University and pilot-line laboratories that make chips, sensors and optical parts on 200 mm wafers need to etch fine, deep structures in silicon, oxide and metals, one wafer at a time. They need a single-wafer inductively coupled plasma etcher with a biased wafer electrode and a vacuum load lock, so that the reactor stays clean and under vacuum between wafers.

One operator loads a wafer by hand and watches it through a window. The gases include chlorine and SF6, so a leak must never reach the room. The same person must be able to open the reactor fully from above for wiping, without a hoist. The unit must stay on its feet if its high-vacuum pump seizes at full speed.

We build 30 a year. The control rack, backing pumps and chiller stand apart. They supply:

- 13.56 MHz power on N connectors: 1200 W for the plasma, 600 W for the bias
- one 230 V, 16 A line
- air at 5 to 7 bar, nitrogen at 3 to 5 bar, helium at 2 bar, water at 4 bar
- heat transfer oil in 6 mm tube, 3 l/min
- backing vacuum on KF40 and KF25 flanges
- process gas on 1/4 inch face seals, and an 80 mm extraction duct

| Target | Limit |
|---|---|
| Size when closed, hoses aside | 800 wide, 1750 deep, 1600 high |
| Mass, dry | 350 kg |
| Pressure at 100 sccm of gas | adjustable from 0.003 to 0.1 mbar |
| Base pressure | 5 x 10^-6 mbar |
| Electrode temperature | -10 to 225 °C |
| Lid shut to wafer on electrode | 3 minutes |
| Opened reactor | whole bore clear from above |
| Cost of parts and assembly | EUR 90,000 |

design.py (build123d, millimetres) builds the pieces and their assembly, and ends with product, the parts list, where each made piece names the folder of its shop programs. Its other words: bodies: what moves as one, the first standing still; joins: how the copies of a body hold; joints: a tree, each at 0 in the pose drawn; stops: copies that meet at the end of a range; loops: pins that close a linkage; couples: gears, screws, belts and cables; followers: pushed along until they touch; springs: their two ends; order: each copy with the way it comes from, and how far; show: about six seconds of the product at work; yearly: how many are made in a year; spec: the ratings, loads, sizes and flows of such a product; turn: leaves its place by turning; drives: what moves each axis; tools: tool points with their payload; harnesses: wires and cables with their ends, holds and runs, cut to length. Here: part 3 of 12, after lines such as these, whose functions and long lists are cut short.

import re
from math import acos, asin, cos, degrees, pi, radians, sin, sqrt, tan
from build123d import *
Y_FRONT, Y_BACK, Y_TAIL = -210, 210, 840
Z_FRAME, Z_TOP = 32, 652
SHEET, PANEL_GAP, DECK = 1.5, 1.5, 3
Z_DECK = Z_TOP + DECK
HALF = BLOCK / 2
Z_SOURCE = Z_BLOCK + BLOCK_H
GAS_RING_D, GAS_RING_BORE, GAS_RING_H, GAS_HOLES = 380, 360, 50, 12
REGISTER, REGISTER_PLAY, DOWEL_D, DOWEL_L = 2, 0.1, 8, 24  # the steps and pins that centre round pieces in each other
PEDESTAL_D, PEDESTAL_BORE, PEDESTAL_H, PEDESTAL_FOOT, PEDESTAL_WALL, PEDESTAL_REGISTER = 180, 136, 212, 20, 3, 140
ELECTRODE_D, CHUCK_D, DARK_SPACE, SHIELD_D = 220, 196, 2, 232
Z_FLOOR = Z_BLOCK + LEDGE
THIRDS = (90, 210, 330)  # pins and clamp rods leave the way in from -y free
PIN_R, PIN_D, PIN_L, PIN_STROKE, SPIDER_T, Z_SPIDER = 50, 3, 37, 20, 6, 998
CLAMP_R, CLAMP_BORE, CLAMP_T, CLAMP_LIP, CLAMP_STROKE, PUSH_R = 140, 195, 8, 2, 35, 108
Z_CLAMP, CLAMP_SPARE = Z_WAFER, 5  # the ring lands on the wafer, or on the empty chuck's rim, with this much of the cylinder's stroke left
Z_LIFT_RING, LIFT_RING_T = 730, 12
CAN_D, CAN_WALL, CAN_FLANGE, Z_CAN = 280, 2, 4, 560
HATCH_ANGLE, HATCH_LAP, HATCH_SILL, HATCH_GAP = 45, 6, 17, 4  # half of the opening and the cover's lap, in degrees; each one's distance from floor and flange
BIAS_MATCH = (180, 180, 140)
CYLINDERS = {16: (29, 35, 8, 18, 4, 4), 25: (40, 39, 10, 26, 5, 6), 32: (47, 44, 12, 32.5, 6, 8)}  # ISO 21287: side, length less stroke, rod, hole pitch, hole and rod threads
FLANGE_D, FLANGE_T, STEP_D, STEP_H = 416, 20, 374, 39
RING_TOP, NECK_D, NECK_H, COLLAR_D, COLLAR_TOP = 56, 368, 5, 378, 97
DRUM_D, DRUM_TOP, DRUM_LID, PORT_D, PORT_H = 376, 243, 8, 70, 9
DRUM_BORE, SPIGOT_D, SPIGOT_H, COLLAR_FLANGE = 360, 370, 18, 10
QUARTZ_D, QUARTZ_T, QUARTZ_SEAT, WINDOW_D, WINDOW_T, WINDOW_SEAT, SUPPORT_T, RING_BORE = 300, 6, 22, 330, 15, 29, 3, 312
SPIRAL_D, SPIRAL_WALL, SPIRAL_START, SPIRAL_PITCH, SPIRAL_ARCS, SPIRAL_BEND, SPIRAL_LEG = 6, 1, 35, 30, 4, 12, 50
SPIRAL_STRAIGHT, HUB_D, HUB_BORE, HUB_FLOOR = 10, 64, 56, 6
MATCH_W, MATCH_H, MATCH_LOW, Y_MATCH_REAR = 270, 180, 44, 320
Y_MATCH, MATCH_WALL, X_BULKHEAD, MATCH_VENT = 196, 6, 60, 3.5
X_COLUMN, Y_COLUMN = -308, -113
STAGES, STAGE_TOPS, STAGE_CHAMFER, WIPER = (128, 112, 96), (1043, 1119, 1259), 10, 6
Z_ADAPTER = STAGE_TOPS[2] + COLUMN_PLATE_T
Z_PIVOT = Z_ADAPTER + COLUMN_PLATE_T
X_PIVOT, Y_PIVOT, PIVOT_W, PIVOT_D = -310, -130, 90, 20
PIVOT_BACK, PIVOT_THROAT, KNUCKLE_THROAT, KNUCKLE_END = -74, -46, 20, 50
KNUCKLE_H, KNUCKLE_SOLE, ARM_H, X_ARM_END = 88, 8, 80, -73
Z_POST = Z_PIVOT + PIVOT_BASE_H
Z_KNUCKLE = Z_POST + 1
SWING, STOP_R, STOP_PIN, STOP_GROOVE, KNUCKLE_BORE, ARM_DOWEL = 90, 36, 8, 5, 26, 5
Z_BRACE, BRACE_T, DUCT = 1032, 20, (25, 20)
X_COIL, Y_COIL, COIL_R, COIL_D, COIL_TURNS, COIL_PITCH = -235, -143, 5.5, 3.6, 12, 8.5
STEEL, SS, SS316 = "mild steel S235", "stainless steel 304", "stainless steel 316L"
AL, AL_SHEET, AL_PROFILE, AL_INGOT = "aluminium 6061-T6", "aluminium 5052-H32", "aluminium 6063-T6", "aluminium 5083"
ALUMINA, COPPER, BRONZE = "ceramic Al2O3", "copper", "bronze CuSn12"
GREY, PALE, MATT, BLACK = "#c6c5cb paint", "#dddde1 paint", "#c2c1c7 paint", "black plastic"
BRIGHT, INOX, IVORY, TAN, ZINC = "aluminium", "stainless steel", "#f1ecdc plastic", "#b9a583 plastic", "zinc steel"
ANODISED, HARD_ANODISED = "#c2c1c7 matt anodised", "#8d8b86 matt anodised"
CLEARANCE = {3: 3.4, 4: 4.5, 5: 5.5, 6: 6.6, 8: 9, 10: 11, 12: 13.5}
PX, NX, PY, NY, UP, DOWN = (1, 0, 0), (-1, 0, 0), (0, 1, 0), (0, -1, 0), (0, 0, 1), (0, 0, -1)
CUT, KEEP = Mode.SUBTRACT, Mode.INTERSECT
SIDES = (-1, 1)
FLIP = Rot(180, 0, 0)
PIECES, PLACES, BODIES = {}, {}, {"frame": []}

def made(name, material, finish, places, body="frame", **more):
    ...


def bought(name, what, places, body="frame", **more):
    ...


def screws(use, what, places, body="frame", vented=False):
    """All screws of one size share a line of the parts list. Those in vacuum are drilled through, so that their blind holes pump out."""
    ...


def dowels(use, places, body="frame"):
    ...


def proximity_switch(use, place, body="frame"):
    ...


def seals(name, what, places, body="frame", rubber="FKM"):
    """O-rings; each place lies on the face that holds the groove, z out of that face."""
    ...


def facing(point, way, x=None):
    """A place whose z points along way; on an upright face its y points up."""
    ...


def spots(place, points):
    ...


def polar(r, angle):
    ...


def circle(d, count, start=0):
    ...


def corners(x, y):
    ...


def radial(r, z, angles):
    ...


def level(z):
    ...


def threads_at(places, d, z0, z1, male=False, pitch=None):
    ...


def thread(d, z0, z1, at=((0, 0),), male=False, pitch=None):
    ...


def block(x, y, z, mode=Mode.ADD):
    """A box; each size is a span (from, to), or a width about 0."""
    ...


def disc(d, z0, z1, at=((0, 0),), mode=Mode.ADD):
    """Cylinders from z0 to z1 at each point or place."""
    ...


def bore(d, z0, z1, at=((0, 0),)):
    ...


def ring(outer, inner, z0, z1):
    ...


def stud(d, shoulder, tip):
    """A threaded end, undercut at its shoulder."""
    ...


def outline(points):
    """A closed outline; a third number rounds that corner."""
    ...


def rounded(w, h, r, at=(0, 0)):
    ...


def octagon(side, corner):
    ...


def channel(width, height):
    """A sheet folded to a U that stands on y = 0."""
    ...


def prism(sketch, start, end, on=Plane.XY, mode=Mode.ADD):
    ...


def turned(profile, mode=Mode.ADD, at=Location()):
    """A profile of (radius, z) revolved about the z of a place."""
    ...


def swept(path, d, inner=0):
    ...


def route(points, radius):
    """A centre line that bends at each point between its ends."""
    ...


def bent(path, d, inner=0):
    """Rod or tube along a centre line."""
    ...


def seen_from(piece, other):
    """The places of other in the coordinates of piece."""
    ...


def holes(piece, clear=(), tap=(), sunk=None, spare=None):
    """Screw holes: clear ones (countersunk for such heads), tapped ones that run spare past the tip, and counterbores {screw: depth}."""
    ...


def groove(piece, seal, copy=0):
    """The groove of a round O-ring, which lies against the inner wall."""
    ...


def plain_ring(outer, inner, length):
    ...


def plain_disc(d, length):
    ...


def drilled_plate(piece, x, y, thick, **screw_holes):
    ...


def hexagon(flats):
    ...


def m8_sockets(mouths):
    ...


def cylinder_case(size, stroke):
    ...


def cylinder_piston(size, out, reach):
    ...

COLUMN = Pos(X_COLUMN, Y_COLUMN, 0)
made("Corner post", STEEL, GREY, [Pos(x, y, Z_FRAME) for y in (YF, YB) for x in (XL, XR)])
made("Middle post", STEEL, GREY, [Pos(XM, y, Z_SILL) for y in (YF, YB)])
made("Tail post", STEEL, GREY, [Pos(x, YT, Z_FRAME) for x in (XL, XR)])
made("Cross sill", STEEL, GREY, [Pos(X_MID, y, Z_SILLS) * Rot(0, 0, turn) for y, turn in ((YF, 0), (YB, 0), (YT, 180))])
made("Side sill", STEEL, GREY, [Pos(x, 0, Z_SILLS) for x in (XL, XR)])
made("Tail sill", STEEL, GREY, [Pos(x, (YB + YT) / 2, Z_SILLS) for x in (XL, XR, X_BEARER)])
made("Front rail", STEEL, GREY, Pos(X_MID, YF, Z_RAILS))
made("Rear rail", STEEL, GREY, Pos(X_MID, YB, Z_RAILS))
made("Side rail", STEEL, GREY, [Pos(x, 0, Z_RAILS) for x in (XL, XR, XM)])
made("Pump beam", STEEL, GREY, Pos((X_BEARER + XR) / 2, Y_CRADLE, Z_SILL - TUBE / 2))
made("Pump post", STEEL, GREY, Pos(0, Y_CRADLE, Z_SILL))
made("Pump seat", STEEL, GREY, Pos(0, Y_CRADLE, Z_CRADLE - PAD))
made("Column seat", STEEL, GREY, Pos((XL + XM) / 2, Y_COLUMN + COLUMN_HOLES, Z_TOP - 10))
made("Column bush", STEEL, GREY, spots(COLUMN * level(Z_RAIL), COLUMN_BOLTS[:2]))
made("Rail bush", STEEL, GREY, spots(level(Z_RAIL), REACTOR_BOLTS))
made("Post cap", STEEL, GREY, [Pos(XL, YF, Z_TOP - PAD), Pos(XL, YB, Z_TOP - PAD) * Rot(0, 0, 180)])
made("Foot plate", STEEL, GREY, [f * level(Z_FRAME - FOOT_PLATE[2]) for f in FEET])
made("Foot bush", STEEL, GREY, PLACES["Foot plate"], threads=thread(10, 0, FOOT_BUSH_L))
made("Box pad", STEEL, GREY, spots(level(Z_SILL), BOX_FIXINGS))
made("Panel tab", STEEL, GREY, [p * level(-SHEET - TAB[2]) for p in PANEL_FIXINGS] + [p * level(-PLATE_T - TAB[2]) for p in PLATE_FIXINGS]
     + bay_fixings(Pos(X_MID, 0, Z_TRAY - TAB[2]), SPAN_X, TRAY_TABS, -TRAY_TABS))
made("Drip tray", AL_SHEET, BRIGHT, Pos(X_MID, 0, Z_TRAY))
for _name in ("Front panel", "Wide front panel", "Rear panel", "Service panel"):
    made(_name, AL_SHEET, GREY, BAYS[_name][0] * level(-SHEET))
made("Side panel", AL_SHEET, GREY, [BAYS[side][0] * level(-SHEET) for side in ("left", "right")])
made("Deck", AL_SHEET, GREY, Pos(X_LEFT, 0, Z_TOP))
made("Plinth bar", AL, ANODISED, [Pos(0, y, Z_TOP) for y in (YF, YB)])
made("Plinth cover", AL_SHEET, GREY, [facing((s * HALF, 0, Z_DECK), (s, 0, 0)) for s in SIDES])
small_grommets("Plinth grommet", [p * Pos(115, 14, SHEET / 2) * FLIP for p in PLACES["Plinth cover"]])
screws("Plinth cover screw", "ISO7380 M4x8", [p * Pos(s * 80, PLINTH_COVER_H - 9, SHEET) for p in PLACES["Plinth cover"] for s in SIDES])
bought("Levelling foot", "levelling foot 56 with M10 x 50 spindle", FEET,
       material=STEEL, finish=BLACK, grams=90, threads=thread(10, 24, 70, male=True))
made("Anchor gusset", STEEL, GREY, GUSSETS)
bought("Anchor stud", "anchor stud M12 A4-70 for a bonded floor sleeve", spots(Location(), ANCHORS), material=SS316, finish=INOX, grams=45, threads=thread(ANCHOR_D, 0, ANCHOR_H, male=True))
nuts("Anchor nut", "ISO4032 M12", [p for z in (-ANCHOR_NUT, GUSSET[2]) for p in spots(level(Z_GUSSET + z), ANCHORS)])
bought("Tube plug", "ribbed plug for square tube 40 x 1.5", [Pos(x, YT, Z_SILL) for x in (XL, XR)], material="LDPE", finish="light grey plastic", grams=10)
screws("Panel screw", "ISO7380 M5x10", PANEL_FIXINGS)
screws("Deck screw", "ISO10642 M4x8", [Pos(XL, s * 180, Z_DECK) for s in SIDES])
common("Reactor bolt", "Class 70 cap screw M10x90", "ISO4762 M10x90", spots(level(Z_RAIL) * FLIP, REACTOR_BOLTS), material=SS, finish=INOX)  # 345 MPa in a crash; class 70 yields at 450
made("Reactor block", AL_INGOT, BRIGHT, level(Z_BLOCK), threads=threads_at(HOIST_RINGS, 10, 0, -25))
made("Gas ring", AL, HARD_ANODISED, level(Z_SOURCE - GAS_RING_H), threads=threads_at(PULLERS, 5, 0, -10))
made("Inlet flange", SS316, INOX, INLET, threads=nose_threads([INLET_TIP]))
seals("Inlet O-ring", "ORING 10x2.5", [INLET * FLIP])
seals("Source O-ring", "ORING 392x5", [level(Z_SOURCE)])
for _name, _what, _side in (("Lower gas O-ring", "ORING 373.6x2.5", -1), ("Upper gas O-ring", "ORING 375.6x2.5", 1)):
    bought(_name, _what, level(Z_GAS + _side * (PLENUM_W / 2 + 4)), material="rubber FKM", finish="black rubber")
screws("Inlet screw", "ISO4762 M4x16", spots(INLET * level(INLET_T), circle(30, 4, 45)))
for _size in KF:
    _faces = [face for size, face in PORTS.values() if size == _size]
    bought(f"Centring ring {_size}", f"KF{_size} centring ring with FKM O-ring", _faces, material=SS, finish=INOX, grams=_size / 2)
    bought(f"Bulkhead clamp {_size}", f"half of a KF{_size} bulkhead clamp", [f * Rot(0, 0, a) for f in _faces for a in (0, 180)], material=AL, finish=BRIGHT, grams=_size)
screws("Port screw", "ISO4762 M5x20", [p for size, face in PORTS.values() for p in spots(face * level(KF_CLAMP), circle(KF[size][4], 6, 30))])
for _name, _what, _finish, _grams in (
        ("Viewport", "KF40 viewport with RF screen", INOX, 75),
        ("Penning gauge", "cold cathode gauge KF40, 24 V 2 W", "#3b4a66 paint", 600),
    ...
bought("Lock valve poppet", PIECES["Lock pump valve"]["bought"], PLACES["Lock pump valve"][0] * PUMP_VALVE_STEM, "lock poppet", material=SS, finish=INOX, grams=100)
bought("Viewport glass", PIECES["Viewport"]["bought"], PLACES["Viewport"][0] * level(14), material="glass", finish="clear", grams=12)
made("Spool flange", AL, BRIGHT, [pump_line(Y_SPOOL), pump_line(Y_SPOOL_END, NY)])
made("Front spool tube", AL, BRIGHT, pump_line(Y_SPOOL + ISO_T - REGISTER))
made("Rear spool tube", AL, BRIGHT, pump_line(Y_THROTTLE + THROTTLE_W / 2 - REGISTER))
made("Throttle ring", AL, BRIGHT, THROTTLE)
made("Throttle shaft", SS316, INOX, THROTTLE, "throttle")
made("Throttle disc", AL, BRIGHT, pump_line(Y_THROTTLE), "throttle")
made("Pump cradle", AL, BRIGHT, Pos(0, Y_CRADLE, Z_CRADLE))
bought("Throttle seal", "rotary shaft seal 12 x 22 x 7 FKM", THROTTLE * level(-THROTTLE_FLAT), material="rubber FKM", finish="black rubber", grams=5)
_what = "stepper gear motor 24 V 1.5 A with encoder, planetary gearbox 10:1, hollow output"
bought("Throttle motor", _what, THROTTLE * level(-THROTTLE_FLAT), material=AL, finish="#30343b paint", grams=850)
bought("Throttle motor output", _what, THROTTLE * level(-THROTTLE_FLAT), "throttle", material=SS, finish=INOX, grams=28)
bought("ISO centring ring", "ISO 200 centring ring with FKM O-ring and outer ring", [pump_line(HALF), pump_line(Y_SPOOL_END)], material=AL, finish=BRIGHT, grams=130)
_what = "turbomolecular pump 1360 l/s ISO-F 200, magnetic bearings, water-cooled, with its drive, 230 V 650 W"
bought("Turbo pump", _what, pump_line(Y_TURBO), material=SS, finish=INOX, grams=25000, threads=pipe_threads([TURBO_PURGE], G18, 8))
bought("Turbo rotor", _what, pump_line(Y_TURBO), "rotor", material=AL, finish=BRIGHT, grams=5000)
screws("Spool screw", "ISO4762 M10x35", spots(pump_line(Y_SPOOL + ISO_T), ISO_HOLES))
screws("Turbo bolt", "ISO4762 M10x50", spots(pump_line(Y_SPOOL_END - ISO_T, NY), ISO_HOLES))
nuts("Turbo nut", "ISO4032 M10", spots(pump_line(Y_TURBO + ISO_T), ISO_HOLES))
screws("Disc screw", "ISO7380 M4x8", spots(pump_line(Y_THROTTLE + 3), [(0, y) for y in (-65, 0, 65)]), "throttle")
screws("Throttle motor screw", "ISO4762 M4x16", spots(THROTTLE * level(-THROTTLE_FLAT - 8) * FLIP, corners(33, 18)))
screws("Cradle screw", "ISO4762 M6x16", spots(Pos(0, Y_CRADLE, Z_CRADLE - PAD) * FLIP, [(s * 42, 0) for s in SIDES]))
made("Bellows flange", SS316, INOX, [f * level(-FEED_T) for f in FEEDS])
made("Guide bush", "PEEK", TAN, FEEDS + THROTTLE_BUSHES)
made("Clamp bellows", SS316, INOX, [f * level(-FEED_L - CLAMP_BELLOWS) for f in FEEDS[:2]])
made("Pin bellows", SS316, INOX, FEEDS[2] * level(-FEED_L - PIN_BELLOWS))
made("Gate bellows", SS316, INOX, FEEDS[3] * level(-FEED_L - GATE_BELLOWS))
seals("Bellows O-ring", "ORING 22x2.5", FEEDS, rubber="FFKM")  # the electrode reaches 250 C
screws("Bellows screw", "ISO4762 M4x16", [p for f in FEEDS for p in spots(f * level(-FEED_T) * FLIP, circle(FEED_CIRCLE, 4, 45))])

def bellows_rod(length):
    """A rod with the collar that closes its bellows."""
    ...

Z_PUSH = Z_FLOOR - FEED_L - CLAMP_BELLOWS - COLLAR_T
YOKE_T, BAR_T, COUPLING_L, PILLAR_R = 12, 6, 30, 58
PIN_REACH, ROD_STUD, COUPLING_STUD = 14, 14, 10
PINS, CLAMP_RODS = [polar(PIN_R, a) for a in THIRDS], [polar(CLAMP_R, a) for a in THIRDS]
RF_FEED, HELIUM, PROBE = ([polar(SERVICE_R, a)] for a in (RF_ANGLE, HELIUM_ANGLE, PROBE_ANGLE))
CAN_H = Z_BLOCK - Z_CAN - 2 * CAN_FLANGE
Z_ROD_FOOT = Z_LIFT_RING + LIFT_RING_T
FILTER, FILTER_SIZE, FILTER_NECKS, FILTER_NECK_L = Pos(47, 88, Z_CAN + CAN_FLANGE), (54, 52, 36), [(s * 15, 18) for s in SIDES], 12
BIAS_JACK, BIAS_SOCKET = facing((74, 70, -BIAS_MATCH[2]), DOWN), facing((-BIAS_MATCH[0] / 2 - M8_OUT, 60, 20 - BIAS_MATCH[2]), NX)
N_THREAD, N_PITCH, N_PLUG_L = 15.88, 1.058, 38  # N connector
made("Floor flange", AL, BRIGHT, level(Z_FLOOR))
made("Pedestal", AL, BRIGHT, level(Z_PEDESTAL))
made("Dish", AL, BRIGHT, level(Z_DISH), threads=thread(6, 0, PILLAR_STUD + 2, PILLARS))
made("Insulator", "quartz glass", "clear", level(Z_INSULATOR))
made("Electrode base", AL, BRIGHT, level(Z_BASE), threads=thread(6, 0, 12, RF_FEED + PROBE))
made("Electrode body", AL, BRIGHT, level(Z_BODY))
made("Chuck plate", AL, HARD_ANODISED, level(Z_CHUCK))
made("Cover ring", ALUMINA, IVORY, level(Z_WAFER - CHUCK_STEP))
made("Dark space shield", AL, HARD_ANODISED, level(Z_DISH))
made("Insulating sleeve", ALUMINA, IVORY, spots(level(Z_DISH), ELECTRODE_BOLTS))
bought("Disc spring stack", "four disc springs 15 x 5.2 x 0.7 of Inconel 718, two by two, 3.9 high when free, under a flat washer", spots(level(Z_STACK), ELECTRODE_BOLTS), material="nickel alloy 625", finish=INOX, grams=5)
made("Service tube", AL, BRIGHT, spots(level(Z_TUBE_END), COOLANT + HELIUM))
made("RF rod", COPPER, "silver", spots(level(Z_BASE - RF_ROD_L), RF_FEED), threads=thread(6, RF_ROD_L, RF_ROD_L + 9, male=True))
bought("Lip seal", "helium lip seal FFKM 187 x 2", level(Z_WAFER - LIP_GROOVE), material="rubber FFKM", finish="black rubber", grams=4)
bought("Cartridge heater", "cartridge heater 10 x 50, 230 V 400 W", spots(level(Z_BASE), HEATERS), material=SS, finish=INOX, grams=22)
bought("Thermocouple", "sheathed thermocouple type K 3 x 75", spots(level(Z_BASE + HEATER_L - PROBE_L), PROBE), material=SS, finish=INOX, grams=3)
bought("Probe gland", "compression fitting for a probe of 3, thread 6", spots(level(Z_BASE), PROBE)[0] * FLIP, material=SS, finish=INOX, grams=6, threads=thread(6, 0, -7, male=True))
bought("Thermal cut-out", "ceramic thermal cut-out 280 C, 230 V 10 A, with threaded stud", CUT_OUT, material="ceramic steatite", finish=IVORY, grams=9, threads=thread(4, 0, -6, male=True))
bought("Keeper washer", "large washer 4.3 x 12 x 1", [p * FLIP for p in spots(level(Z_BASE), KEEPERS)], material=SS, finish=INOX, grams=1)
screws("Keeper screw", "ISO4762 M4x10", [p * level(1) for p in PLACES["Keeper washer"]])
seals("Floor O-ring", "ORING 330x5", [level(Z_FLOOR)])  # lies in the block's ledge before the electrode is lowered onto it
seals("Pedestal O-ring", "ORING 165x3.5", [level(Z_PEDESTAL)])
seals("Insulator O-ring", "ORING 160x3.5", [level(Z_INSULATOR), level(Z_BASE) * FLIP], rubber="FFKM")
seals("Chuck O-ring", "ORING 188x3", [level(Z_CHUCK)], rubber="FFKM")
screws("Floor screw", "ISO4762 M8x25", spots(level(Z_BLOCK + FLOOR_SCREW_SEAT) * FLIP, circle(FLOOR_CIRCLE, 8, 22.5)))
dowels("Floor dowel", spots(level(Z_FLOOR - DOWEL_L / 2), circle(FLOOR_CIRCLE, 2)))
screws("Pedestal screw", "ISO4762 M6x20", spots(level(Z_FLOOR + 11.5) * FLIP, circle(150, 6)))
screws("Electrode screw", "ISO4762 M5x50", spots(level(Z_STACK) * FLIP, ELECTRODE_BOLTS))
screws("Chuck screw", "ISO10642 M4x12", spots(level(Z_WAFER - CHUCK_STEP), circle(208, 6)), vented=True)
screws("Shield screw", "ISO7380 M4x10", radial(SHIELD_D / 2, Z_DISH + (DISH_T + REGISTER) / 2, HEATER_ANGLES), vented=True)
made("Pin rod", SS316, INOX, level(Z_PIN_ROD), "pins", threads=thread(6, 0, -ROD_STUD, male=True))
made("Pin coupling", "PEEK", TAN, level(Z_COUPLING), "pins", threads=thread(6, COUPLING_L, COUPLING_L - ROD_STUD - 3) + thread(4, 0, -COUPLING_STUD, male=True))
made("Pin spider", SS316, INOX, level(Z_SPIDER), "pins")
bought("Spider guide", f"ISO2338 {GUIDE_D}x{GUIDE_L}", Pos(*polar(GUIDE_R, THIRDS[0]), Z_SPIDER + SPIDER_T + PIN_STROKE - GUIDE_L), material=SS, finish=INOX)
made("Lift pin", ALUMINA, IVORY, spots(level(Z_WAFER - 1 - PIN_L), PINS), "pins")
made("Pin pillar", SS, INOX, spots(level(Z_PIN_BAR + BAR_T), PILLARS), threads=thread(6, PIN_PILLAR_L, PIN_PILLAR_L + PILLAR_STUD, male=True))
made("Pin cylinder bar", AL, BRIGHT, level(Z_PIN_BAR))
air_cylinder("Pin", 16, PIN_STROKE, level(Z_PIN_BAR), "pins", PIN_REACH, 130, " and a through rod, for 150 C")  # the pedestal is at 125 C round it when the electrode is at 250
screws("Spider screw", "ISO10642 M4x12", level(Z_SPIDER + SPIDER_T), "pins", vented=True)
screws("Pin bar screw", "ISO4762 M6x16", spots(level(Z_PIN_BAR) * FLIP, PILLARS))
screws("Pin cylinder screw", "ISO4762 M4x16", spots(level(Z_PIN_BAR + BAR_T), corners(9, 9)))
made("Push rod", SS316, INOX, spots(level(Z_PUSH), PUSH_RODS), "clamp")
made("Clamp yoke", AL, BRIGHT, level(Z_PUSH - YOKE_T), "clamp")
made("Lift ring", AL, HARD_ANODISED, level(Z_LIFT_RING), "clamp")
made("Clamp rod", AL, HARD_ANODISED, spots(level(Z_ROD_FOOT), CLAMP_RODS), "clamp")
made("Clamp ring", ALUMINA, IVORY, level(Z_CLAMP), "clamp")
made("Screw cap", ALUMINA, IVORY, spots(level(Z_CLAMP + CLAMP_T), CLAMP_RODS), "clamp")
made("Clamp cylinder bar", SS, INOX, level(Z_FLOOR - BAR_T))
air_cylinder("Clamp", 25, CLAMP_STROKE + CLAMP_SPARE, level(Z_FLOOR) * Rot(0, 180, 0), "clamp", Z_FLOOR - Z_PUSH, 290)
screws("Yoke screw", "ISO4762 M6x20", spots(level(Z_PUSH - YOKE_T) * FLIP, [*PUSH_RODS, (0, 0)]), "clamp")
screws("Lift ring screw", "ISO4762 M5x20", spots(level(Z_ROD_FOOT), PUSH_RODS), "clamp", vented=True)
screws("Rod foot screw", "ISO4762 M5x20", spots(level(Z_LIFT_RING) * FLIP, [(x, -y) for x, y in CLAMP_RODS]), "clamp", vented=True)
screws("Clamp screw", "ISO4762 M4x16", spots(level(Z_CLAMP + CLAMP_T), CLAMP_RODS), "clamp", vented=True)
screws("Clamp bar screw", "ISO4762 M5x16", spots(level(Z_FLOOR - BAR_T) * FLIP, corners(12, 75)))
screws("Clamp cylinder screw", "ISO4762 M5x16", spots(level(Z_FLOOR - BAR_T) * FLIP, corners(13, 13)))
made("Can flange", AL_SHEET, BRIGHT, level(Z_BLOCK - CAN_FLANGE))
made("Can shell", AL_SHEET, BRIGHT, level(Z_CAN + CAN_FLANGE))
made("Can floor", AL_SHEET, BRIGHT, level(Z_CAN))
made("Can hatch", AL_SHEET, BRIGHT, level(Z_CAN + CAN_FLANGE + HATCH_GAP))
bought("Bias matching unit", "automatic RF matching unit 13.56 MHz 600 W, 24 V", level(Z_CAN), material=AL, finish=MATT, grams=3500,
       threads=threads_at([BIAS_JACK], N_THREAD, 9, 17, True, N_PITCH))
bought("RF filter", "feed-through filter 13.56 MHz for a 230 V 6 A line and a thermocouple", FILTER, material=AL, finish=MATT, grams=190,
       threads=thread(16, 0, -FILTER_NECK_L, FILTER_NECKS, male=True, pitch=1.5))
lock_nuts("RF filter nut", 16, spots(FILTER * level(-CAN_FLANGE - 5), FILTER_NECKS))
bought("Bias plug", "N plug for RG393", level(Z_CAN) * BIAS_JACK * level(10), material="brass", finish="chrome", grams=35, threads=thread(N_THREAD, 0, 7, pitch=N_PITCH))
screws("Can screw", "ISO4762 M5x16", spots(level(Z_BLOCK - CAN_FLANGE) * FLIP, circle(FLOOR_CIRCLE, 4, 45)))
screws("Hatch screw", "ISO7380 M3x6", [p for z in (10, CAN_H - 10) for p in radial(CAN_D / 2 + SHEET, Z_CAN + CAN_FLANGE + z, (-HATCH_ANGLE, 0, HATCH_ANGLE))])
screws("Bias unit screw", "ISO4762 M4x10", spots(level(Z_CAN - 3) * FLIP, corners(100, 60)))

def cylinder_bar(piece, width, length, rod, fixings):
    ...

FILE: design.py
def make_pin_piston():  # a socket spanner on its tail, from the pedestal's mouth, screws it onto the coupling
    piston, (_, length, rod, *_) = cylinder_piston(16, PIN_STROKE, PIN_REACH), CYLINDERS[16]
    tail = -length - 2 * PIN_STROKE
    with BuildPart() as p:
        add(piston)
        disc(rod, tail, 0)
        prism(hexagon(6), tail - 5, tail)
    return p.part


def make_push_rod():
    with BuildPart() as p:
        bellows_rod(Z_LIFT_RING - Z_PUSH)
        holes("Push rod", tap=["Yoke screw", "Lift ring screw"])
    return p.part


def make_clamp_yoke():
    return drilled_plate("Clamp yoke", 30, 2 * PUSH_R + 24, YOKE_T, clear=["Yoke screw"])


def make_lift_ring():
    with BuildPart() as p:
        ring(2 * CLAMP_R + 20, PEDESTAL_D + 16, 0, LIFT_RING_T)
        holes("Lift ring", clear=["Lift ring screw", "Rod foot screw"])
    return p.part


def make_clamp_rod():
    with BuildPart() as p:
        disc(10, 0, Z_CLAMP - Z_ROD_FOOT)
        holes("Clamp rod", tap=["Rod foot screw", "Clamp screw"])
    return p.part


def make_clamp_ring():
    r = CLAMP_BORE / 2
    with BuildPart() as p:
        with BuildSketch():
            Circle(SHIELD_D / 2 + 4)
            for x, y in CLAMP_RODS:
                SlotCenterPoint((x / 2, y / 2), (x, y), 28)
        extrude(amount=CLAMP_T)
        turned([(0, 0), (r, 0), (r, CLAMP_LIP), (r + CLAMP_T - CLAMP_LIP, CLAMP_T), (0, CLAMP_T)], CUT)
        holes("Clamp ring", clear=["Clamp screw"])
    return p.part


def make_screw_cap():
    with BuildPart() as p:
        turned([(3.75, 0), (7, 0), (7, 8, 1), (0, 8), (0, 4.5), (3.75, 4.5)])
    return p.part


def make_clamp_cylinder_bar():
    return cylinder_bar("Clamp cylinder bar", 40, 164, CYLINDERS[25][2], ["Clamp bar screw", "Clamp cylinder screw"])


def make_clamp_cylinder():
    return cylinder_case(25, CLAMP_STROKE + CLAMP_SPARE)


def make_clamp_piston():
    return cylinder_piston(25, CLAMP_SPARE, Z_FLOOR - Z_PUSH)


def make_can_flange():
    with BuildPart() as p:
        ring(334, CAN_D - 2 * CAN_WALL, 0, CAN_FLANGE)
        bore(15, 0, 15, seen_from("Can flange", "Floor screw"))
        holes("Can flange", clear=["Can screw"])
    return p.part


def sector(angle):
    """Reaches past the can, this far to each side of x."""
    return outline([(0, 0), polar(CAN_D, -angle), polar(CAN_D, angle)])


def make_can_shell():
    with BuildPart() as p:
        ring(CAN_D, CAN_D - 2 * CAN_WALL, 0, CAN_H)
        prism(sector(HATCH_ANGLE), HATCH_SILL, CAN_H - HATCH_SILL, mode=CUT)
        holes("Can shell", tap=["Hatch screw"])
    return p.part


def make_can_hatch():  # behind the right panel and plinth cover: the way to unions, heater leads and clamp drive
    height = CAN_H - 2 * HATCH_GAP
    with BuildPart() as p:
        ring(CAN_D + 2 * SHEET, CAN_D, 0, height)
        prism(sector(HATCH_ANGLE + HATCH_LAP), 0, height, mode=KEEP)
        holes("Can hatch", clear=["Hatch screw"])
    return p.part


def make_can_floor():
    with BuildPart() as p:
        disc(CAN_D, 0, CAN_FLANGE)
        bore(44, 0, CAN_FLANGE, RF_FEED)
        for d, name in ((16, "Can grommet"), (12, "Hose grommet"), (16.2, "RF filter nut")):
            bore(d, -10, 10, seen_from("Can floor", name))
        holes("Can floor", tap=["Bias unit screw"])
    return p.part


def make_bias_matching_unit():
    w, d, h = BIAS_MATCH
    with BuildPart() as p:
        prism(rounded(w, d, 4), -h, 0)
        prism(rounded(w + 40, 140, 4), -3, 0)
        disc(30, 0, 10, RF_FEED)
        bore(10, -22, 10, RF_FEED)  # spring-contact socket
        disc(N_THREAD, 0, 18.7, [BIAS_JACK])  # N jack
        bore(8.1, 2, 18.7, [BIAS_JACK])
        m8_sockets([BIAS_SOCKET])
        holes("Bias matching unit", clear=["Bias unit screw"])
    return p.part


def make_bias_plug():
    with BuildPart() as p:
        turned([(0, 8.7), (N_THREAD / 2, 8.7), (N_THREAD / 2, 0), (10, 0), (10, 16), (7, 16), (7, N_PLUG_L), (0, N_PLUG_L)])
    return p.part


def make_rf_filter():
    with BuildPart() as p:
        prism(rounded(*FILTER_SIZE[:2], 4), 0, FILTER_SIZE[2])
        disc(16, -FILTER_NECK_L, 0, FILTER_NECKS)
    return p.part


# ======================================================================== Plasma source
def on_source(z):
    return level(Z_SOURCE + z)


SUPPORT_TOP = WINDOW_SEAT + WINDOW_T + SUPPORT_T
EARTH_SEAT, LEG_TOP = RING_TOP + COLLAR_FLANGE, SUPPORT_TOP + SPIRAL_D / 2 + SPIRAL_LEG
Z_MATCH = Z_SOURCE + MATCH_LOW + MATCH_H / 2
Y_MATCH_MID = (Y_MATCH + Y_MATCH_REAR) / 2
Z_FEED = Z_MATCH + 24
WATER_PORTS = radial(DRUM_D / 2, 68, (141, 148))  # in and out, in the drum's coordinates
HOSE_STAY, HOSE_STAY_D, HOSE_STAY_L, STAY_STUD = radial(DRUM_D / 2 - 0.2, 12, [142.5]), 16, 80, 9.5
BULKHEAD = facing((X_BULKHEAD, Y_MATCH_MID, Z_MATCH), PX)
CAPACITOR_L, CAPACITOR_PITCH, LUG = 100, 86, (60, 14, 10)
CAPACITORS = spots(BULKHEAD * level(MATCH_WALL), [(0, s * CAPACITOR_PITCH / 2) for s in SIDES])
X_LUG = X_BULKHEAD + MATCH_WALL - CAPACITOR_L - LUG[2] / 2
CHOKE_R, CHOKE_TURNS, CHOKE_LEAD = 22, 8.5, 57  # the series coil of the pi network, 1.2 microhenry
RF_JACK = facing((X_LUG, Y_MATCH_REAR, Z_MATCH - CAPACITOR_PITCH / 2), PY)
MATCH_SOCKET, SOCKET_D, SOCKET_BACK = facing((100, Y_MATCH_REAR, Z_MATCH), PY), 16, 9
FAN, FAN_SIDE, FAN_T, FAN_HOLES = facing((15, Y_MATCH_REAR, Z_MATCH + 30), PY), 60, 15, corners(25, 25)
FAN_LEAD_HOLE = facing((78, Y_MATCH_REAR, Z_MATCH + 10), PY)
COVER_SWITCH_SIZE, COVER_PLUNGER, COVER_SWITCH_HOLES = (28, 16, 6), 3, corners(11, 5)[::3]
COVER_SWITCH = facing((108, Y_MATCH_REAR - MATCH_WALL, Z_MATCH + MATCH_H / 2 - SHEET - COVER_PLUNGER - COVER_SWITCH_SIZE[1] / 2), NY)
QUARTZ_VENTS, QUARTZ_VENT_D, QUARTZ_VENT_DEPTH = circle(QUARTZ_D - 7, 6), 12, 1.5  # the gap over the quartz plate pumps out past its ledge
SEAT_CORNER = on_source(0) * Rot(0, 0, 135)  # x runs out to the reactor's rear left corner
SEAT_LUG, SEAT_LUG_W, SEAT_LUG_T = (189, 280), 36, 8
CONE_AT, CONE_D, CONE_H, CONE_TIP, CONE_STUD, CONE_PLAY = 262, 24, 62, 3, 12, 0.5  # gathers the source from 10 off its seat
SEAT_SWITCH, SEAT_SWITCH_SIZE = SEAT_CORNER * Pos(229, 0), (26, 36, FLANGE_T - 0.5)  # it also sees the lug while the source still stands on its unsqueezed O-ring


def spiral_point(k, turned_by):
    """On the k-th arc of a three-centre spiral."""
    return Vector(*polar(SPIRAL_PITCH / sqrt(3), 120 * k + 150)) + Vector(*polar(SPIRAL_START + k * SPIRAL_PITCH, 120 * k + turned_by))


SPIRAL_ENDS = [(spiral_point(0, 0), Vector(*polar(1, -90))), (spiral_point(SPIRAL_ARCS - 1, 120), Vector(*polar(1, 120 * SPIRAL_ARCS + 90)))]
INNER_LEGS, OUTER_LEGS = ([Rot(0, 0, a) * Pos(end + way * (SPIRAL_STRAIGHT + SPIRAL_BEND)) for a in THIRDS] for end, way in SPIRAL_ENDS)

made("Source flange", AL, BRIGHT, on_source(0), "source", inside=HARD_ANODISED)
made("Seat lug", SS, INOX, SEAT_CORNER * level(FLANGE_T), "source")
made("Guide cone", BRONZE, "bronze", SEAT_CORNER * Pos(CONE_AT, 0), threads=thread(8, 0, -CONE_STUD, male=True))
bought("Seat switch", "inductive safety switch with two outputs, range 4, 24 V", SEAT_SWITCH, material="PBT-GF30", finish=BLACK, grams=35)
screws("Seat lug screw", "ISO4762 M5x16", spots(SEAT_CORNER * level(FLANGE_T + SEAT_LUG_T), [(SEAT_LUG[0] + 8, s * 11) for s in SIDES]), "source")

screws("Seat switch screw", "ISO4762 M4x10", spots(SEAT_SWITCH * level(4), [(0, s * (SEAT_SWITCH_SIZE[1] / 2 + 5)) for s in SIDES]))
made("Quartz plate", "quartz glass", "clear", on_source(QUARTZ_SEAT), "source")
made("Coupling window", ALUMINA, IVORY, on_source(WINDOW_SEAT), "source")
made("Antenna support", "PTFE", "white plastic", on_source(WINDOW_SEAT + WINDOW_T), "source")
made("Retaining ring", AL, BRIGHT, on_source(STEP_H), "source")
made("Drum collar", AL, BRIGHT, on_source(RING_TOP), "source")
made("Drum", AL, BRIGHT, on_source(COLLAR_TOP), "source", threads=threads_at(WATER_PORTS, 14, 0, -8, pitch=1) + threads_at(HOSE_STAY, 6, 0, -8))
made("Hose stay", AL, BRIGHT, PLACES["Drum"][0] * HOSE_STAY[0], "source", threads=thread(6, 0, -STAY_STUD, male=True))
made("Drum lid", AL, BRIGHT, on_source(DRUM_TOP), "source")
made("Top port", AL, BRIGHT, on_source(DRUM_TOP + DRUM_LID), "source")
made("Antenna spiral", COPPER, "copper", [on_source(SUPPORT_TOP + SPIRAL_D / 2) * Rot(0, 0, a) for a in THIRDS], "source")
made("Antenna hub", COPPER, "copper", on_source(LEG_TOP - 8), "source")
made("Feed post", COPPER, "copper", on_source(LEG_TOP + 8), "source")
made("Earth ring", COPPER, "copper", on_source(EARTH_SEAT), "source")
seals("Window O-ring", "ORING 311x5", [on_source(WINDOW_SEAT)], "source")
screws("Retaining screw", "ISO4762 M6x45", spots(on_source(EARTH_SEAT), circle(352, 8, 22.5)), "source")
screws("Earth ring screw", "ISO4762 M4x10", spots(on_source(EARTH_SEAT + 2), circle(324, 6)), "source")
screws("Drum screw", "ISO10642 M4x8", radial(COLLAR_D / 2, Z_SOURCE + COLLAR_TOP - SPIGOT_H / 2, (50, 130, 230, 310)), "source")
screws("Drum lid screw", "ISO10642 M5x14", radial(DRUM_D / 2, Z_SOURCE + DRUM_TOP - 19, (30, 150, 270))
       + radial(DRUM_D / 2, Z_SOURCE + DRUM_TOP - 29, [52]), "source")  # the fourth lies under the match cover, whose switch so guards the lid too
screws("Top port screw", "ISO4762 M3x10", spots(on_source(DRUM_TOP + 3) * FLIP, circle(56, 3)), "source")

made("Match saddle", AL, BRIGHT, facing((0, Y_MATCH, Z_FEED), NY), "source")
made("Match front wall", AL, BRIGHT, facing((0, Y_MATCH, Z_MATCH), PY), "source")
made("Match rear wall", AL, BRIGHT, facing((0, Y_MATCH_REAR - MATCH_WALL, Z_MATCH), PY), "source")
made("Match bulkhead", AL, BRIGHT, BULKHEAD, "source")
made("Match floor", AL_SHEET, BRIGHT, Pos(0, Y_MATCH_MID, Z_MATCH - MATCH_H / 2), "source")
made("Match cover", AL_SHEET, PALE, Pos(0, Y_MATCH_MID, Z_MATCH), "source")
# A pi network: with the coil's 1.2 uH, an antenna of 0.5 uH and 0.2 to 1.5 ohm asks for 1500 to 600 pF at the jack, and 390 pF at the feed rod.
for _name, _rating, _at, _grams in zip(("Input capacitor", "Vacuum capacitor"), ("1500 pF 3 kV", "500 pF 5 kV"), CAPACITORS, (900, 800)):
    bought(_name, f"variable vacuum capacitor {_rating} with stepper drive 24 V", _at, "source", material=COPPER, finish="copper", grams=_grams,
           threads=thread(6, -CAPACITOR_L, 12 - CAPACITOR_L))
made("Capacitor lug", COPPER, "copper", [c * level(-CAPACITOR_L - LUG[2]) * Rot(0, 0, a) for c, a in zip(CAPACITORS, (0, 180))], "source")
made("Match coil", COPPER, "copper", Pos(X_LUG + LUG[2] / 2 - CHOKE_LEAD, Y_MATCH_MID, Z_MATCH) * Rot(0, 0, -90), "source")
made("Feed rod", COPPER, "copper", level(Z_FEED), "source")
bought("RF jack", "N jack with square flange and long pin", RF_JACK, "source", material="brass", finish="chrome", grams=40, threads=thread(N_THREAD, 9, 17, male=True, pitch=N_PITCH))
bought("Jack cap", "dust cap for N jack", RF_JACK * level(10), "source", material="brass", finish="chrome", grams=12, threads=thread(N_THREAD, 0, 7, pitch=N_PITCH))
bought("Match fan", "axial fan 60 x 15 with guard, 24 V 2 W", FAN, "source", material="PBT-GF30", finish=BLACK, grams=45)
bought("Match socket", "panel socket M12, 12 poles, thread 16 x 1.5", MATCH_SOCKET, "source", material="brass", finish="chrome", grams=20, threads=thread(SOCKET_D, 0, -SOCKET_BACK, male=True, pitch=1.5))
bought("Fan grommet", "grommet 3 for a hole of 6 in a wall of 6", FAN_LEAD_HOLE * level(-MATCH_WALL / 2) * FLIP, "source", material="silicone", finish="black rubber", grams=0.5)
bought("Cover switch", "interlock microswitch with plunger, normally open, 24 V", COVER_SWITCH, "source", material="PBT-GF30", finish=BLACK, grams=8)
screws("Cover switch screw", "ISO4762 M3x10", spots(COVER_SWITCH * level(COVER_SWITCH_SIZE[2]), COVER_SWITCH_HOLES), "source")
screws("Feed set screw", "ISO4026 M4x4", level(Z_FEED + SPIRAL_D / 2 + 4), "source")
screws("Lug set screw", "ISO4026 M4x4", [lug * facing((x, -SPIRAL_D / 2 - 4, LUG[2] / 2), NY) for lug in PLACES["Capacitor lug"] for x in (-CHOKE_R, LUG[0] / 2 - 5)], "source")
screws("Fan screw", "ISO4762 M4x20", spots(FAN * level(FAN_T), FAN_HOLES), "source")
screws("Lug screw", "ISO4762 M6x20", [p * FLIP for p in PLACES["Capacitor lug"]], "source")
screws("RF jack screw", "ISO7380 M3x8", spots(RF_JACK * level(2), corners(9.1, 9.1)), "source")
screws("Saddle screw", "ISO4762 M5x25", spots(facing((0, Y_MATCH + MATCH_WALL, Z_FEED), PY), corners(30, 40)), "source")
screws("Bulkhead screw", "ISO10642 M3x12", [facing((X_BULKHEAD + MATCH_WALL / 2, y, Z_MATCH + s * 60), way) for y, way in ((Y_MATCH, NY), (Y_MATCH_REAR, PY)) for s in SIDES], "source", vented=True)  # from the same stock as the arm's
screws("Capacitor screw", "ISO4762 M4x10", [p for c in CAPACITORS for p in spots(c * level(4), corners(28, 28))], "source")
WALL_Y = (Y_MATCH_REAR - Y_MATCH - MATCH_WALL) / 2
screws("Match floor screw", "ISO7380 M3x8", spots(Pos(0, Y_MATCH_MID, Z_MATCH - MATCH_H / 2) * FLIP, corners(123, WALL_Y)), "source")
screws("Match cover screw", "ISO7380 M3x8", spots(Pos(0, Y_MATCH_MID, Z_MATCH + MATCH_H / 2), corners(123, WALL_Y))
       + [p for s in SIDES for p in spots(facing((s * MATCH_W / 2, Y_MATCH_MID, Z_MATCH), (s, 0, 0)), corners(WALL_Y, 72))], "source")


def make_source_flange():
    r, step, window, quartz = FLANGE_D / 2, STEP_D / 2, WINDOW_D / 2 + 0.5, QUARTZ_D / 2 + 0.5
    with BuildPart() as p:
        turned([(GAS_RING_BORE / 2, 0), (r - 1, 0), (r, 1), (r, FLANGE_T - 1), (r - 1, FLANGE_T), (step, FLANGE_T), (step, STEP_H - 0.5), (step - 0.5, STEP_H),
                (window, STEP_H), (window, WINDOW_SEAT), (quartz, WINDOW_SEAT), (quartz, QUARTZ_SEAT), (quartz - 7, QUARTZ_SEAT), (quartz - 7, QUARTZ_SEAT - 5)])
        groove("Source flange", "Window O-ring")
        bore(QUARTZ_VENT_D, QUARTZ_SEAT - QUARTZ_VENT_DEPTH, WINDOW_SEAT, QUARTZ_VENTS)
        holes("Source flange", tap=["Retaining screw", "Seat lug screw"])
    return p.part


def make_seat_lug():  # centres the source on the guide cone, and is what the seat switch sees
    with BuildPart() as p:
        prism(rounded(SEAT_LUG[1] - SEAT_LUG[0], SEAT_LUG_W, 6, (sum(SEAT_LUG) / 2, 0)), 0, SEAT_LUG_T)
        bore(CONE_D + CONE_PLAY, 0, SEAT_LUG_T, [(CONE_AT, 0)])
        holes("Seat lug", clear=["Seat lug screw"])
    return p.part


def make_guide_cone():
    with BuildPart() as p:
        turned([(0, 0), (CONE_D / 2, 0), (CONE_D / 2, FLANGE_T + SEAT_LUG_T), (CONE_TIP / 2, CONE_H), (0, CONE_H)])
        stud(8, 0, -CONE_STUD)
        bore(4, -CONE_D / 2, CONE_D / 2, [facing((0, 0, FLANGE_T / 2), PX)])  # for a tommy bar
    return p.part


def make_seat_switch():
    width, length, height = SEAT_SWITCH_SIZE
    with BuildPart() as p:
        prism(rounded(width, length + 20, 3), 0, 4)
        prism(rounded(width, length, 3), 0, height)
        holes("Seat switch", clear=["Seat switch screw"])
    return p.part


def make_cover_switch():
    width, height, thick = COVER_SWITCH_SIZE
    with BuildPart() as p:
        prism(rounded(width, height, 2), 0, thick)
        disc(4, 0, COVER_PLUNGER, [facing((0, height / 2, thick / 2), PY)])
        holes("Cover switch", clear=["Cover switch screw"])
    return p.part


def make_quartz_plate():
    return plain_disc(QUARTZ_D, QUARTZ_T)


def make_coupling_window():
    return plain_disc(WINDOW_D, WINDOW_T)


def make_antenna_support():  # also the cushion between ring and window
    return plain_ring(WINDOW_D, 30, SUPPORT_T)


def make_retaining_ring():
    with BuildPart() as p:
        disc(STEP_D, 0, RING_TOP - STEP_H)
        chamfer(p.edges().filter_by(GeomType.CIRCLE), 0.5)
        bore(RING_BORE, 0, RING_TOP - STEP_H)
        bore(WINDOW_D + 1, 0, SUPPORT_TOP - STEP_H)
        holes("Retaining ring", clear=["Retaining screw"])
    return p.part


def make_drum_collar():
    h, inner = COLLAR_TOP - RING_TOP, SPIGOT_D / 2
    with BuildPart() as p:
        turned([(RING_BORE / 2, 0), (NECK_D / 2, 0), (NECK_D / 2, NECK_H), (COLLAR_D / 2, NECK_H), (COLLAR_D / 2, h), (inner, h),
                (inner, COLLAR_FLANGE), (RING_BORE / 2, COLLAR_FLANGE)])
        holes("Drum collar", clear=["Retaining screw", "Drum screw"], tap=["Earth ring screw"])
    return p.part


def make_drum():
    h = DRUM_TOP - COLLAR_TOP
    with BuildPart() as p:
        disc(DRUM_D, 0, h)
        disc(SPIGOT_D - 0.1, -SPIGOT_H, 0)
        bore(DRUM_BORE, -SPIGOT_H, h)
        bore(40, 0, 30, seen_from("Drum", "Match saddle"))  # the RF feed
        bore(14, -10, 0, WATER_PORTS)
        bore(6, -10, 0, HOSE_STAY)
        bore(HOSE_STAY_D + 1, 0, 1, HOSE_STAY)  # spot face
        holes("Drum", clear=["Drum lid screw", "Arm screw"], tap=["Drum screw", "Saddle screw"])
    return p.part


def make_hose_stay():  # holds the water hoses clear of the reactor's edge, and carries the pilot hoses across the bay
    with BuildPart() as p:
        disc(HOSE_STAY_D, 0, HOSE_STAY_L)
        stud(6, 0, -STAY_STUD)
        bore(3, -HOSE_STAY_D / 2, HOSE_STAY_D / 2, [facing((0, 0, 15), PX)])  # for a tommy bar
        holes("Hose stay", tap=["Water clip screw"])
    return p.part


def make_drum_lid():
    r, skirt = DRUM_D / 2, DRUM_BORE / 2 - 0.05
    with BuildPart() as p:
        turned([(20, 3), (skirt - 6, 3, 2), (skirt - 6, -36), (skirt, -36), (skirt, 0), (r - 0.5, 0), (r, 0.5), (r, DRUM_LID - 1), (r - 1, DRUM_LID), (20, DRUM_LID)])
        holes("Drum lid", clear=["Top port screw"], tap=["Drum lid screw"])
    return p.part


def make_top_port():
    r = PORT_D / 2
    with BuildPart() as p:
        turned([(0, -3), (19.9, -3), (19.9, 0), (r, 0), (r, PORT_H - 1), (r - 1, PORT_H), (20, PORT_H), (20, 2), (0, 2)])
        holes("Top port", tap=["Top port screw"], spare=2)
    return p.part


def spiral_route():
    up = Vector(UP)
    with BuildLine() as run:
        for k in range(SPIRAL_ARCS):
            ThreePointArc(*[spiral_point(k, a) for a in (0, 60, 120)])
        for end, way in SPIRAL_ENDS:
            straight = Line(end, end + way * SPIRAL_STRAIGHT)
            knee = straight @ 1 + (way + up) * SPIRAL_BEND
            TangentArc(straight @ 1, knee, tangent=way)
            Line(knee, knee + up * (SPIRAL_LEG - SPIRAL_BEND))
    return run.wire()


def make_antenna_spiral():  # water-cooled tube
    return bent(spiral_route(), SPIRAL_D, SPIRAL_D - 2 * SPIRAL_WALL)


def make_antenna_hub():  # the water comes in by one spiral and leaves by the other two
    with BuildPart() as p:
        disc(HUB_D, 0, 16)
        bore(HUB_BORE, HUB_FLOOR, 16)
        bore(SPIRAL_D + 0.05, 0, HUB_FLOOR, INNER_LEGS)
    return p.part


def make_feed_post():  # its foot closes the hub
    eye = Z_FEED - Z_SOURCE - LEG_TOP - 8
    with BuildPart() as p:
        turned([(0, -2), (HUB_BORE / 2 - 0.05, -2), (HUB_BORE / 2 - 0.05, 0), (HUB_D / 2, 0), (HUB_D / 2, 4), (8, 4, 2), (8, eye + 8, 2), (0, eye + 8)])
        bore(SPIRAL_D + 0.1, -8, 8, [facing((0, 0, eye), PY)])
        bore(4, eye, eye + 8)  # set screw
    return p.part


def feed_route():
    knee, rise = Y_MATCH + 18, Z_MATCH + CAPACITOR_PITCH / 2 - Z_FEED
    return route([(0, -10, 0), (0, knee, 0), (X_LUG, knee, rise), (X_LUG, Y_MATCH_MID - LUG[0] / 2 + 10, rise)], 9)


def make_feed_rod():
    return bent(feed_route(), SPIRAL_D)


def make_capacitor_lug():
    length, width, thick = LUG
    with BuildPart() as p:
        block(length, width, (0, thick))
        bore(SPIRAL_D + 0.2, 0, thick, [(-CHOKE_R, 0)])
        bore(SPIRAL_D + 0.1, -12, 0, [facing((length / 2, 0, thick / 2), PX)])
        bore(4, -width / 2, 0, seen_from("Capacitor lug", "Lug set screw"))
        holes("Capacitor lug", clear=["Lug screw"])
    return p.part


def make_match_coil():
    with BuildPart() as p:
        with BuildLine(mode=Mode.PRIVATE) as run:
            Helix(CAPACITOR_PITCH / CHOKE_TURNS, CAPACITOR_PITCH, CHOKE_R, (0, 0, -CAPACITOR_PITCH / 2), lefthand=True)
            for s in SIDES:
                Line((-s * CHOKE_R, 0, s * CAPACITOR_PITCH / 2), (-s * CHOKE_R, CHOKE_LEAD + 2, s * CAPACITOR_PITCH / 2))
        swept(run.wire(), SPIRAL_D)
        block(4 * CHOKE_R, (CHOKE_LEAD, CHOKE_LEAD + 5), 2 * CAPACITOR_PITCH, CUT)
    return p.part


def make_rf_jack():
    with BuildPart() as p:
        prism(rounded(25.4, 25.4, 2), 0, 2)
        ring(N_THREAD, 8.1, 2, 18.7)  # N jack
        disc(3, 0, 14)
        disc(14, -MATCH_WALL - 2, 0)
        disc(SPIRAL_D, Y_MATCH_MID + LUG[0] / 2 - 8 - Y_MATCH_REAR, 0)
        holes("RF jack", clear=["RF jack screw"])
    return p.part


def make_jack_cap():
    with BuildPart() as p:
        turned([(0, 8.7), (7.94, 8.7), (7.94, 0), (10, 0), (10, 11, 1), (0, 11)])
    return p.part


def make_earth_ring():
    with BuildPart() as p:
        ring(336, 276, 0, 2)
        bore(SPIRAL_D + 0.05, 0, 2, OUTER_LEGS)
        holes("Earth ring", clear=["Earth ring screw"])
    return p.part


def make_match_saddle():
    with BuildPart() as p:
        block(80, 100, (0, 15))
        bore(DRUM_D, 0, DRUM_TOP, seen_from("Match saddle", "Source flange"))
        bore(40, 0, 15)
        holes("Match saddle", clear=["Saddle screw"])
    return p.part


def match_wall(piece):
    prism(outline([(-MATCH_W / 2 + SHEET, -MATCH_H / 2 + SHEET), (MATCH_W / 2 - SHEET, -MATCH_H / 2 + SHEET),
                   (MATCH_W / 2 - SHEET, MATCH_H / 2 - SHEET, 3), (-MATCH_W / 2 + SHEET, MATCH_H / 2 - SHEET, 3)]), 0, MATCH_WALL)
    holes(piece, clear=["Bulkhead screw"], tap=["Match floor screw", "Match cover screw"])


def make_match_front_wall():
    with BuildPart() as p:
        match_wall("Match front wall")
        bore(40, 0, MATCH_WALL, [(0, Z_FEED - Z_MATCH)])
        holes("Match front wall", clear=["Saddle screw"])
    return p.part


def make_match_rear_wall():
    with BuildPart() as p:
        match_wall("Match rear wall")
        bore(14.5, -MATCH_WALL, 0, seen_from("Match rear wall", "RF jack"))
        bore(10, -MATCH_WALL, 0, spots(seen_from("Match rear wall", "Match fan")[0], circle(42, 10)))  # small holes pass air and no RF
        bore(6, -MATCH_WALL, MATCH_WALL, seen_from("Match rear wall", "Fan grommet"))
        bore(SOCKET_D, -MATCH_WALL, 0, seen_from("Match rear wall", "Match socket"))
        holes("Match rear wall", tap=["RF jack screw", "Fan screw", "Cover switch screw"])
    return p.part


def make_match_bulkhead():
    with BuildPart() as p:
        block(2 * WALL_Y - MATCH_WALL, MATCH_H - 6, (0, MATCH_WALL))
        bore(56, -MATCH_WALL, 0, seen_from("Match bulkhead", "Input capacitor") + seen_from("Match bulkhead", "Vacuum capacitor"))
        holes("Match bulkhead", tap=["Bulkhead screw", "Capacitor screw"])
    return p.part


Y_MATCH_SIDES = 138 - Y_MATCH_MID  # the sheets reach forward to the drum


def make_match_floor():
    with BuildPart() as p:
        block(MATCH_W - 2 * SHEET - 1, (Y_MATCH_SIDES + 4, Y_MATCH_REAR - Y_MATCH_MID), (0, SHEET))
        bore(COLLAR_D + 8, 0, SHEET, [(0, -Y_MATCH_MID)])
        holes("Match floor", clear=["Match floor screw"])
    return p.part


def make_match_cover():
    x, z = MATCH_W / 2, MATCH_H / 2
    with BuildPart() as p:
        prism(Pos(0, z) * Rot(0, 0, 180) * channel(MATCH_W, MATCH_H), Y_MATCH_MID - Y_MATCH_REAR, -Y_MATCH_SIDES, Plane.XZ)
        bore(DRUM_D + 2, 0, z, [(0, -Y_MATCH_MID)])
        with BuildSketch(Plane.YZ):  # vents that pass neither a finger nor RF
            with Locations((0, -11)), GridLocations(7, 7, 8, 11):
                Circle(MATCH_VENT / 2)
        extrude(amount=x, both=True, mode=CUT)
        holes("Match cover", clear=["Match cover screw"])
    return p.part


def make_match_fan():
    with BuildPart() as p:
        prism(rounded(FAN_SIDE, FAN_SIDE, 5), 0, FAN_T)
        bore(FAN_SIDE - 3, 0, FAN_T)
        for d in (48, 37):  # guard
            ring(d, d - 3, FAN_T - 1.5, FAN_T)
        block(FAN_SIDE, 3, (FAN_T - 1.5, FAN_T))
        block(3, FAN_SIDE, (FAN_T - 1.5, FAN_T))
        disc(26, 1.5, FAN_T)
        with Locations(*[Rot(0, 0, 360 * k / 7) * Pos(19, 0, 7) * Rot(40, 0, 0) for k in range(7)]):
            Box(16, 12, 1)
        bore(CLEARANCE[4], 0, FAN_T, FAN_HOLES)
    return p.part


def make_fan_grommet():
    return grommet(3, 6, MATCH_WALL)


def make_match_socket():
    with BuildPart() as p:
        disc(SOCKET_D, -SOCKET_BACK, 0)
        prism(hexagon(19), 0, 4)
        ring(12, 9, 4, 15)  # M12
    return p.part


def make_vacuum_capacitor():
    with BuildPart() as p:
        turned([(0, 12 - CAPACITOR_L), (3, 12 - CAPACITOR_L), (3, -CAPACITOR_L), (24, -CAPACITOR_L), (24, -85), (27, -85), (27, -30), (24, -30), (24, 0), (0, 0)])
        prism(rounded(68, 68, 5), 0, 4)
        prism(octagon(42, 4), 4, 55)
        holes("Vacuum capacitor", clear=["Capacitor screw"])
    return p.part


def make_input_capacitor():  # the same case, with closer plates
    return make_vacuum_capacitor()

# ======================================================================== Source lift
PIVOT = Pos(X_PIVOT, Y_PIVOT, 0)
Z_RAM = 739  # the middle stage's lower end
Z_ARM_MID = Z_POST + 37
COIL_TAIL = [(X_COIL - X_COLUMN, Y_COIL - COIL_R - Y_COLUMN)]
X_BRACE_SEAT = X_COLUMN + STAGES[0] / 2
KNUCKLE_FACE = PIVOT * facing((KNUCKLE_THROAT, 0, Z_ARM_MID), NX)
HOME_SPOT = Pos(40, -35)  # the switch sees the knuckle's corner when the source is over its seat
HOME_RELIEF, HOME_RELIEF_W, HOME_RELIEF_H = (6, 18), 9, 3  # it loses sight of it within 2 degrees of swing, for good: the relief runs out at the edge
HOME_SWITCH, SWITCH_D, SWITCH_L, LEAD_ROOM = PIVOT * HOME_SPOT * level(Z_POST), 6.5, 30, 7
SWITCH_SEAT, SWITCH_GRIP, SWITCH_SCREW = SWITCH_D + 0.1, 14, facing((0, -SWITCH_D / 2 - 4, -5), NY)

_what = "three-stage lifting column, actuator 24 V 4 A, self-locking lead screw, 2000 N, settable limit switches"
bought("Column base", _what, COLUMN * level(Z_DECK), material=AL, finish=PALE, grams=5000)
bought("Lower wiper", _what, COLUMN * level(STAGE_TOPS[0] - WIPER), material="PA6", finish=BLACK, grams=25)
bought("Column ram", _what, COLUMN * level(Z_RAM), "lift", material=AL, finish=PALE, grams=3500)
bought("Upper wiper", _what, COLUMN * level(STAGE_TOPS[1] - WIPER), "lift", material="PA6", finish=BLACK, grams=20)
made("Column brace", AL, ANODISED, Pos(-HALF, Y_COLUMN, Z_BRACE))
made("Cable duct", AL_PROFILE, ANODISED, Pos(-HALF - DUCT[0] / 2, Y_FRONT + DUCT[1] / 2, Z_TOP))
made("Adapter plate", AL, ANODISED, COLUMN * level(Z_ADAPTER), "lift")
made("Pivot base", AL, "#dddde1 matt anodised", PIVOT * level(Z_PIVOT), "lift")
made("Pivot post", AL, ANODISED, PIVOT * level(Z_POST), "lift")
made("Pivot pin", SS, "chrome", PIVOT * level(Z_POST - 25), "lift")
made("Thrust washer", BRONZE, "bronze", PIVOT * level(Z_POST), "lift")
made("Knuckle", AL, ANODISED, PIVOT * level(Z_KNUCKLE), "source")
made("Knuckle bush", BRONZE, "bronze", [PIVOT * level(Z_KNUCKLE + z) for z in (0, KNUCKLE_H - KNUCKLE_SOLE)], "source")
made("Source arm", AL, ANODISED, PIVOT * Pos(KNUCKLE_END, 0, Z_KNUCKLE), "source")
dowels("Stop pin", PIVOT * Pos(STOP_R, 0, Z_POST + STOP_GROOVE - DOWEL_L), "lift")
bought("Arm dowel", "ISO2338 5x40", spots(KNUCKLE_FACE * level(-42), [(s * 37, 0) for s in SIDES]), "source")
bought("Coiled cable", "PUR spiral cable 2 x 0.25 mm2, coil 100 to 300 long", Pos(X_COIL, Y_COIL, Z_BRACE + BRACE_T), material="rubber PU", finish="black rubber", grams=12)
proximity_switch("Home switch", HOME_SWITCH, "lift")
screws("Home switch screw", "ISO4026 M4x4", HOME_SWITCH * SWITCH_SCREW, "lift")
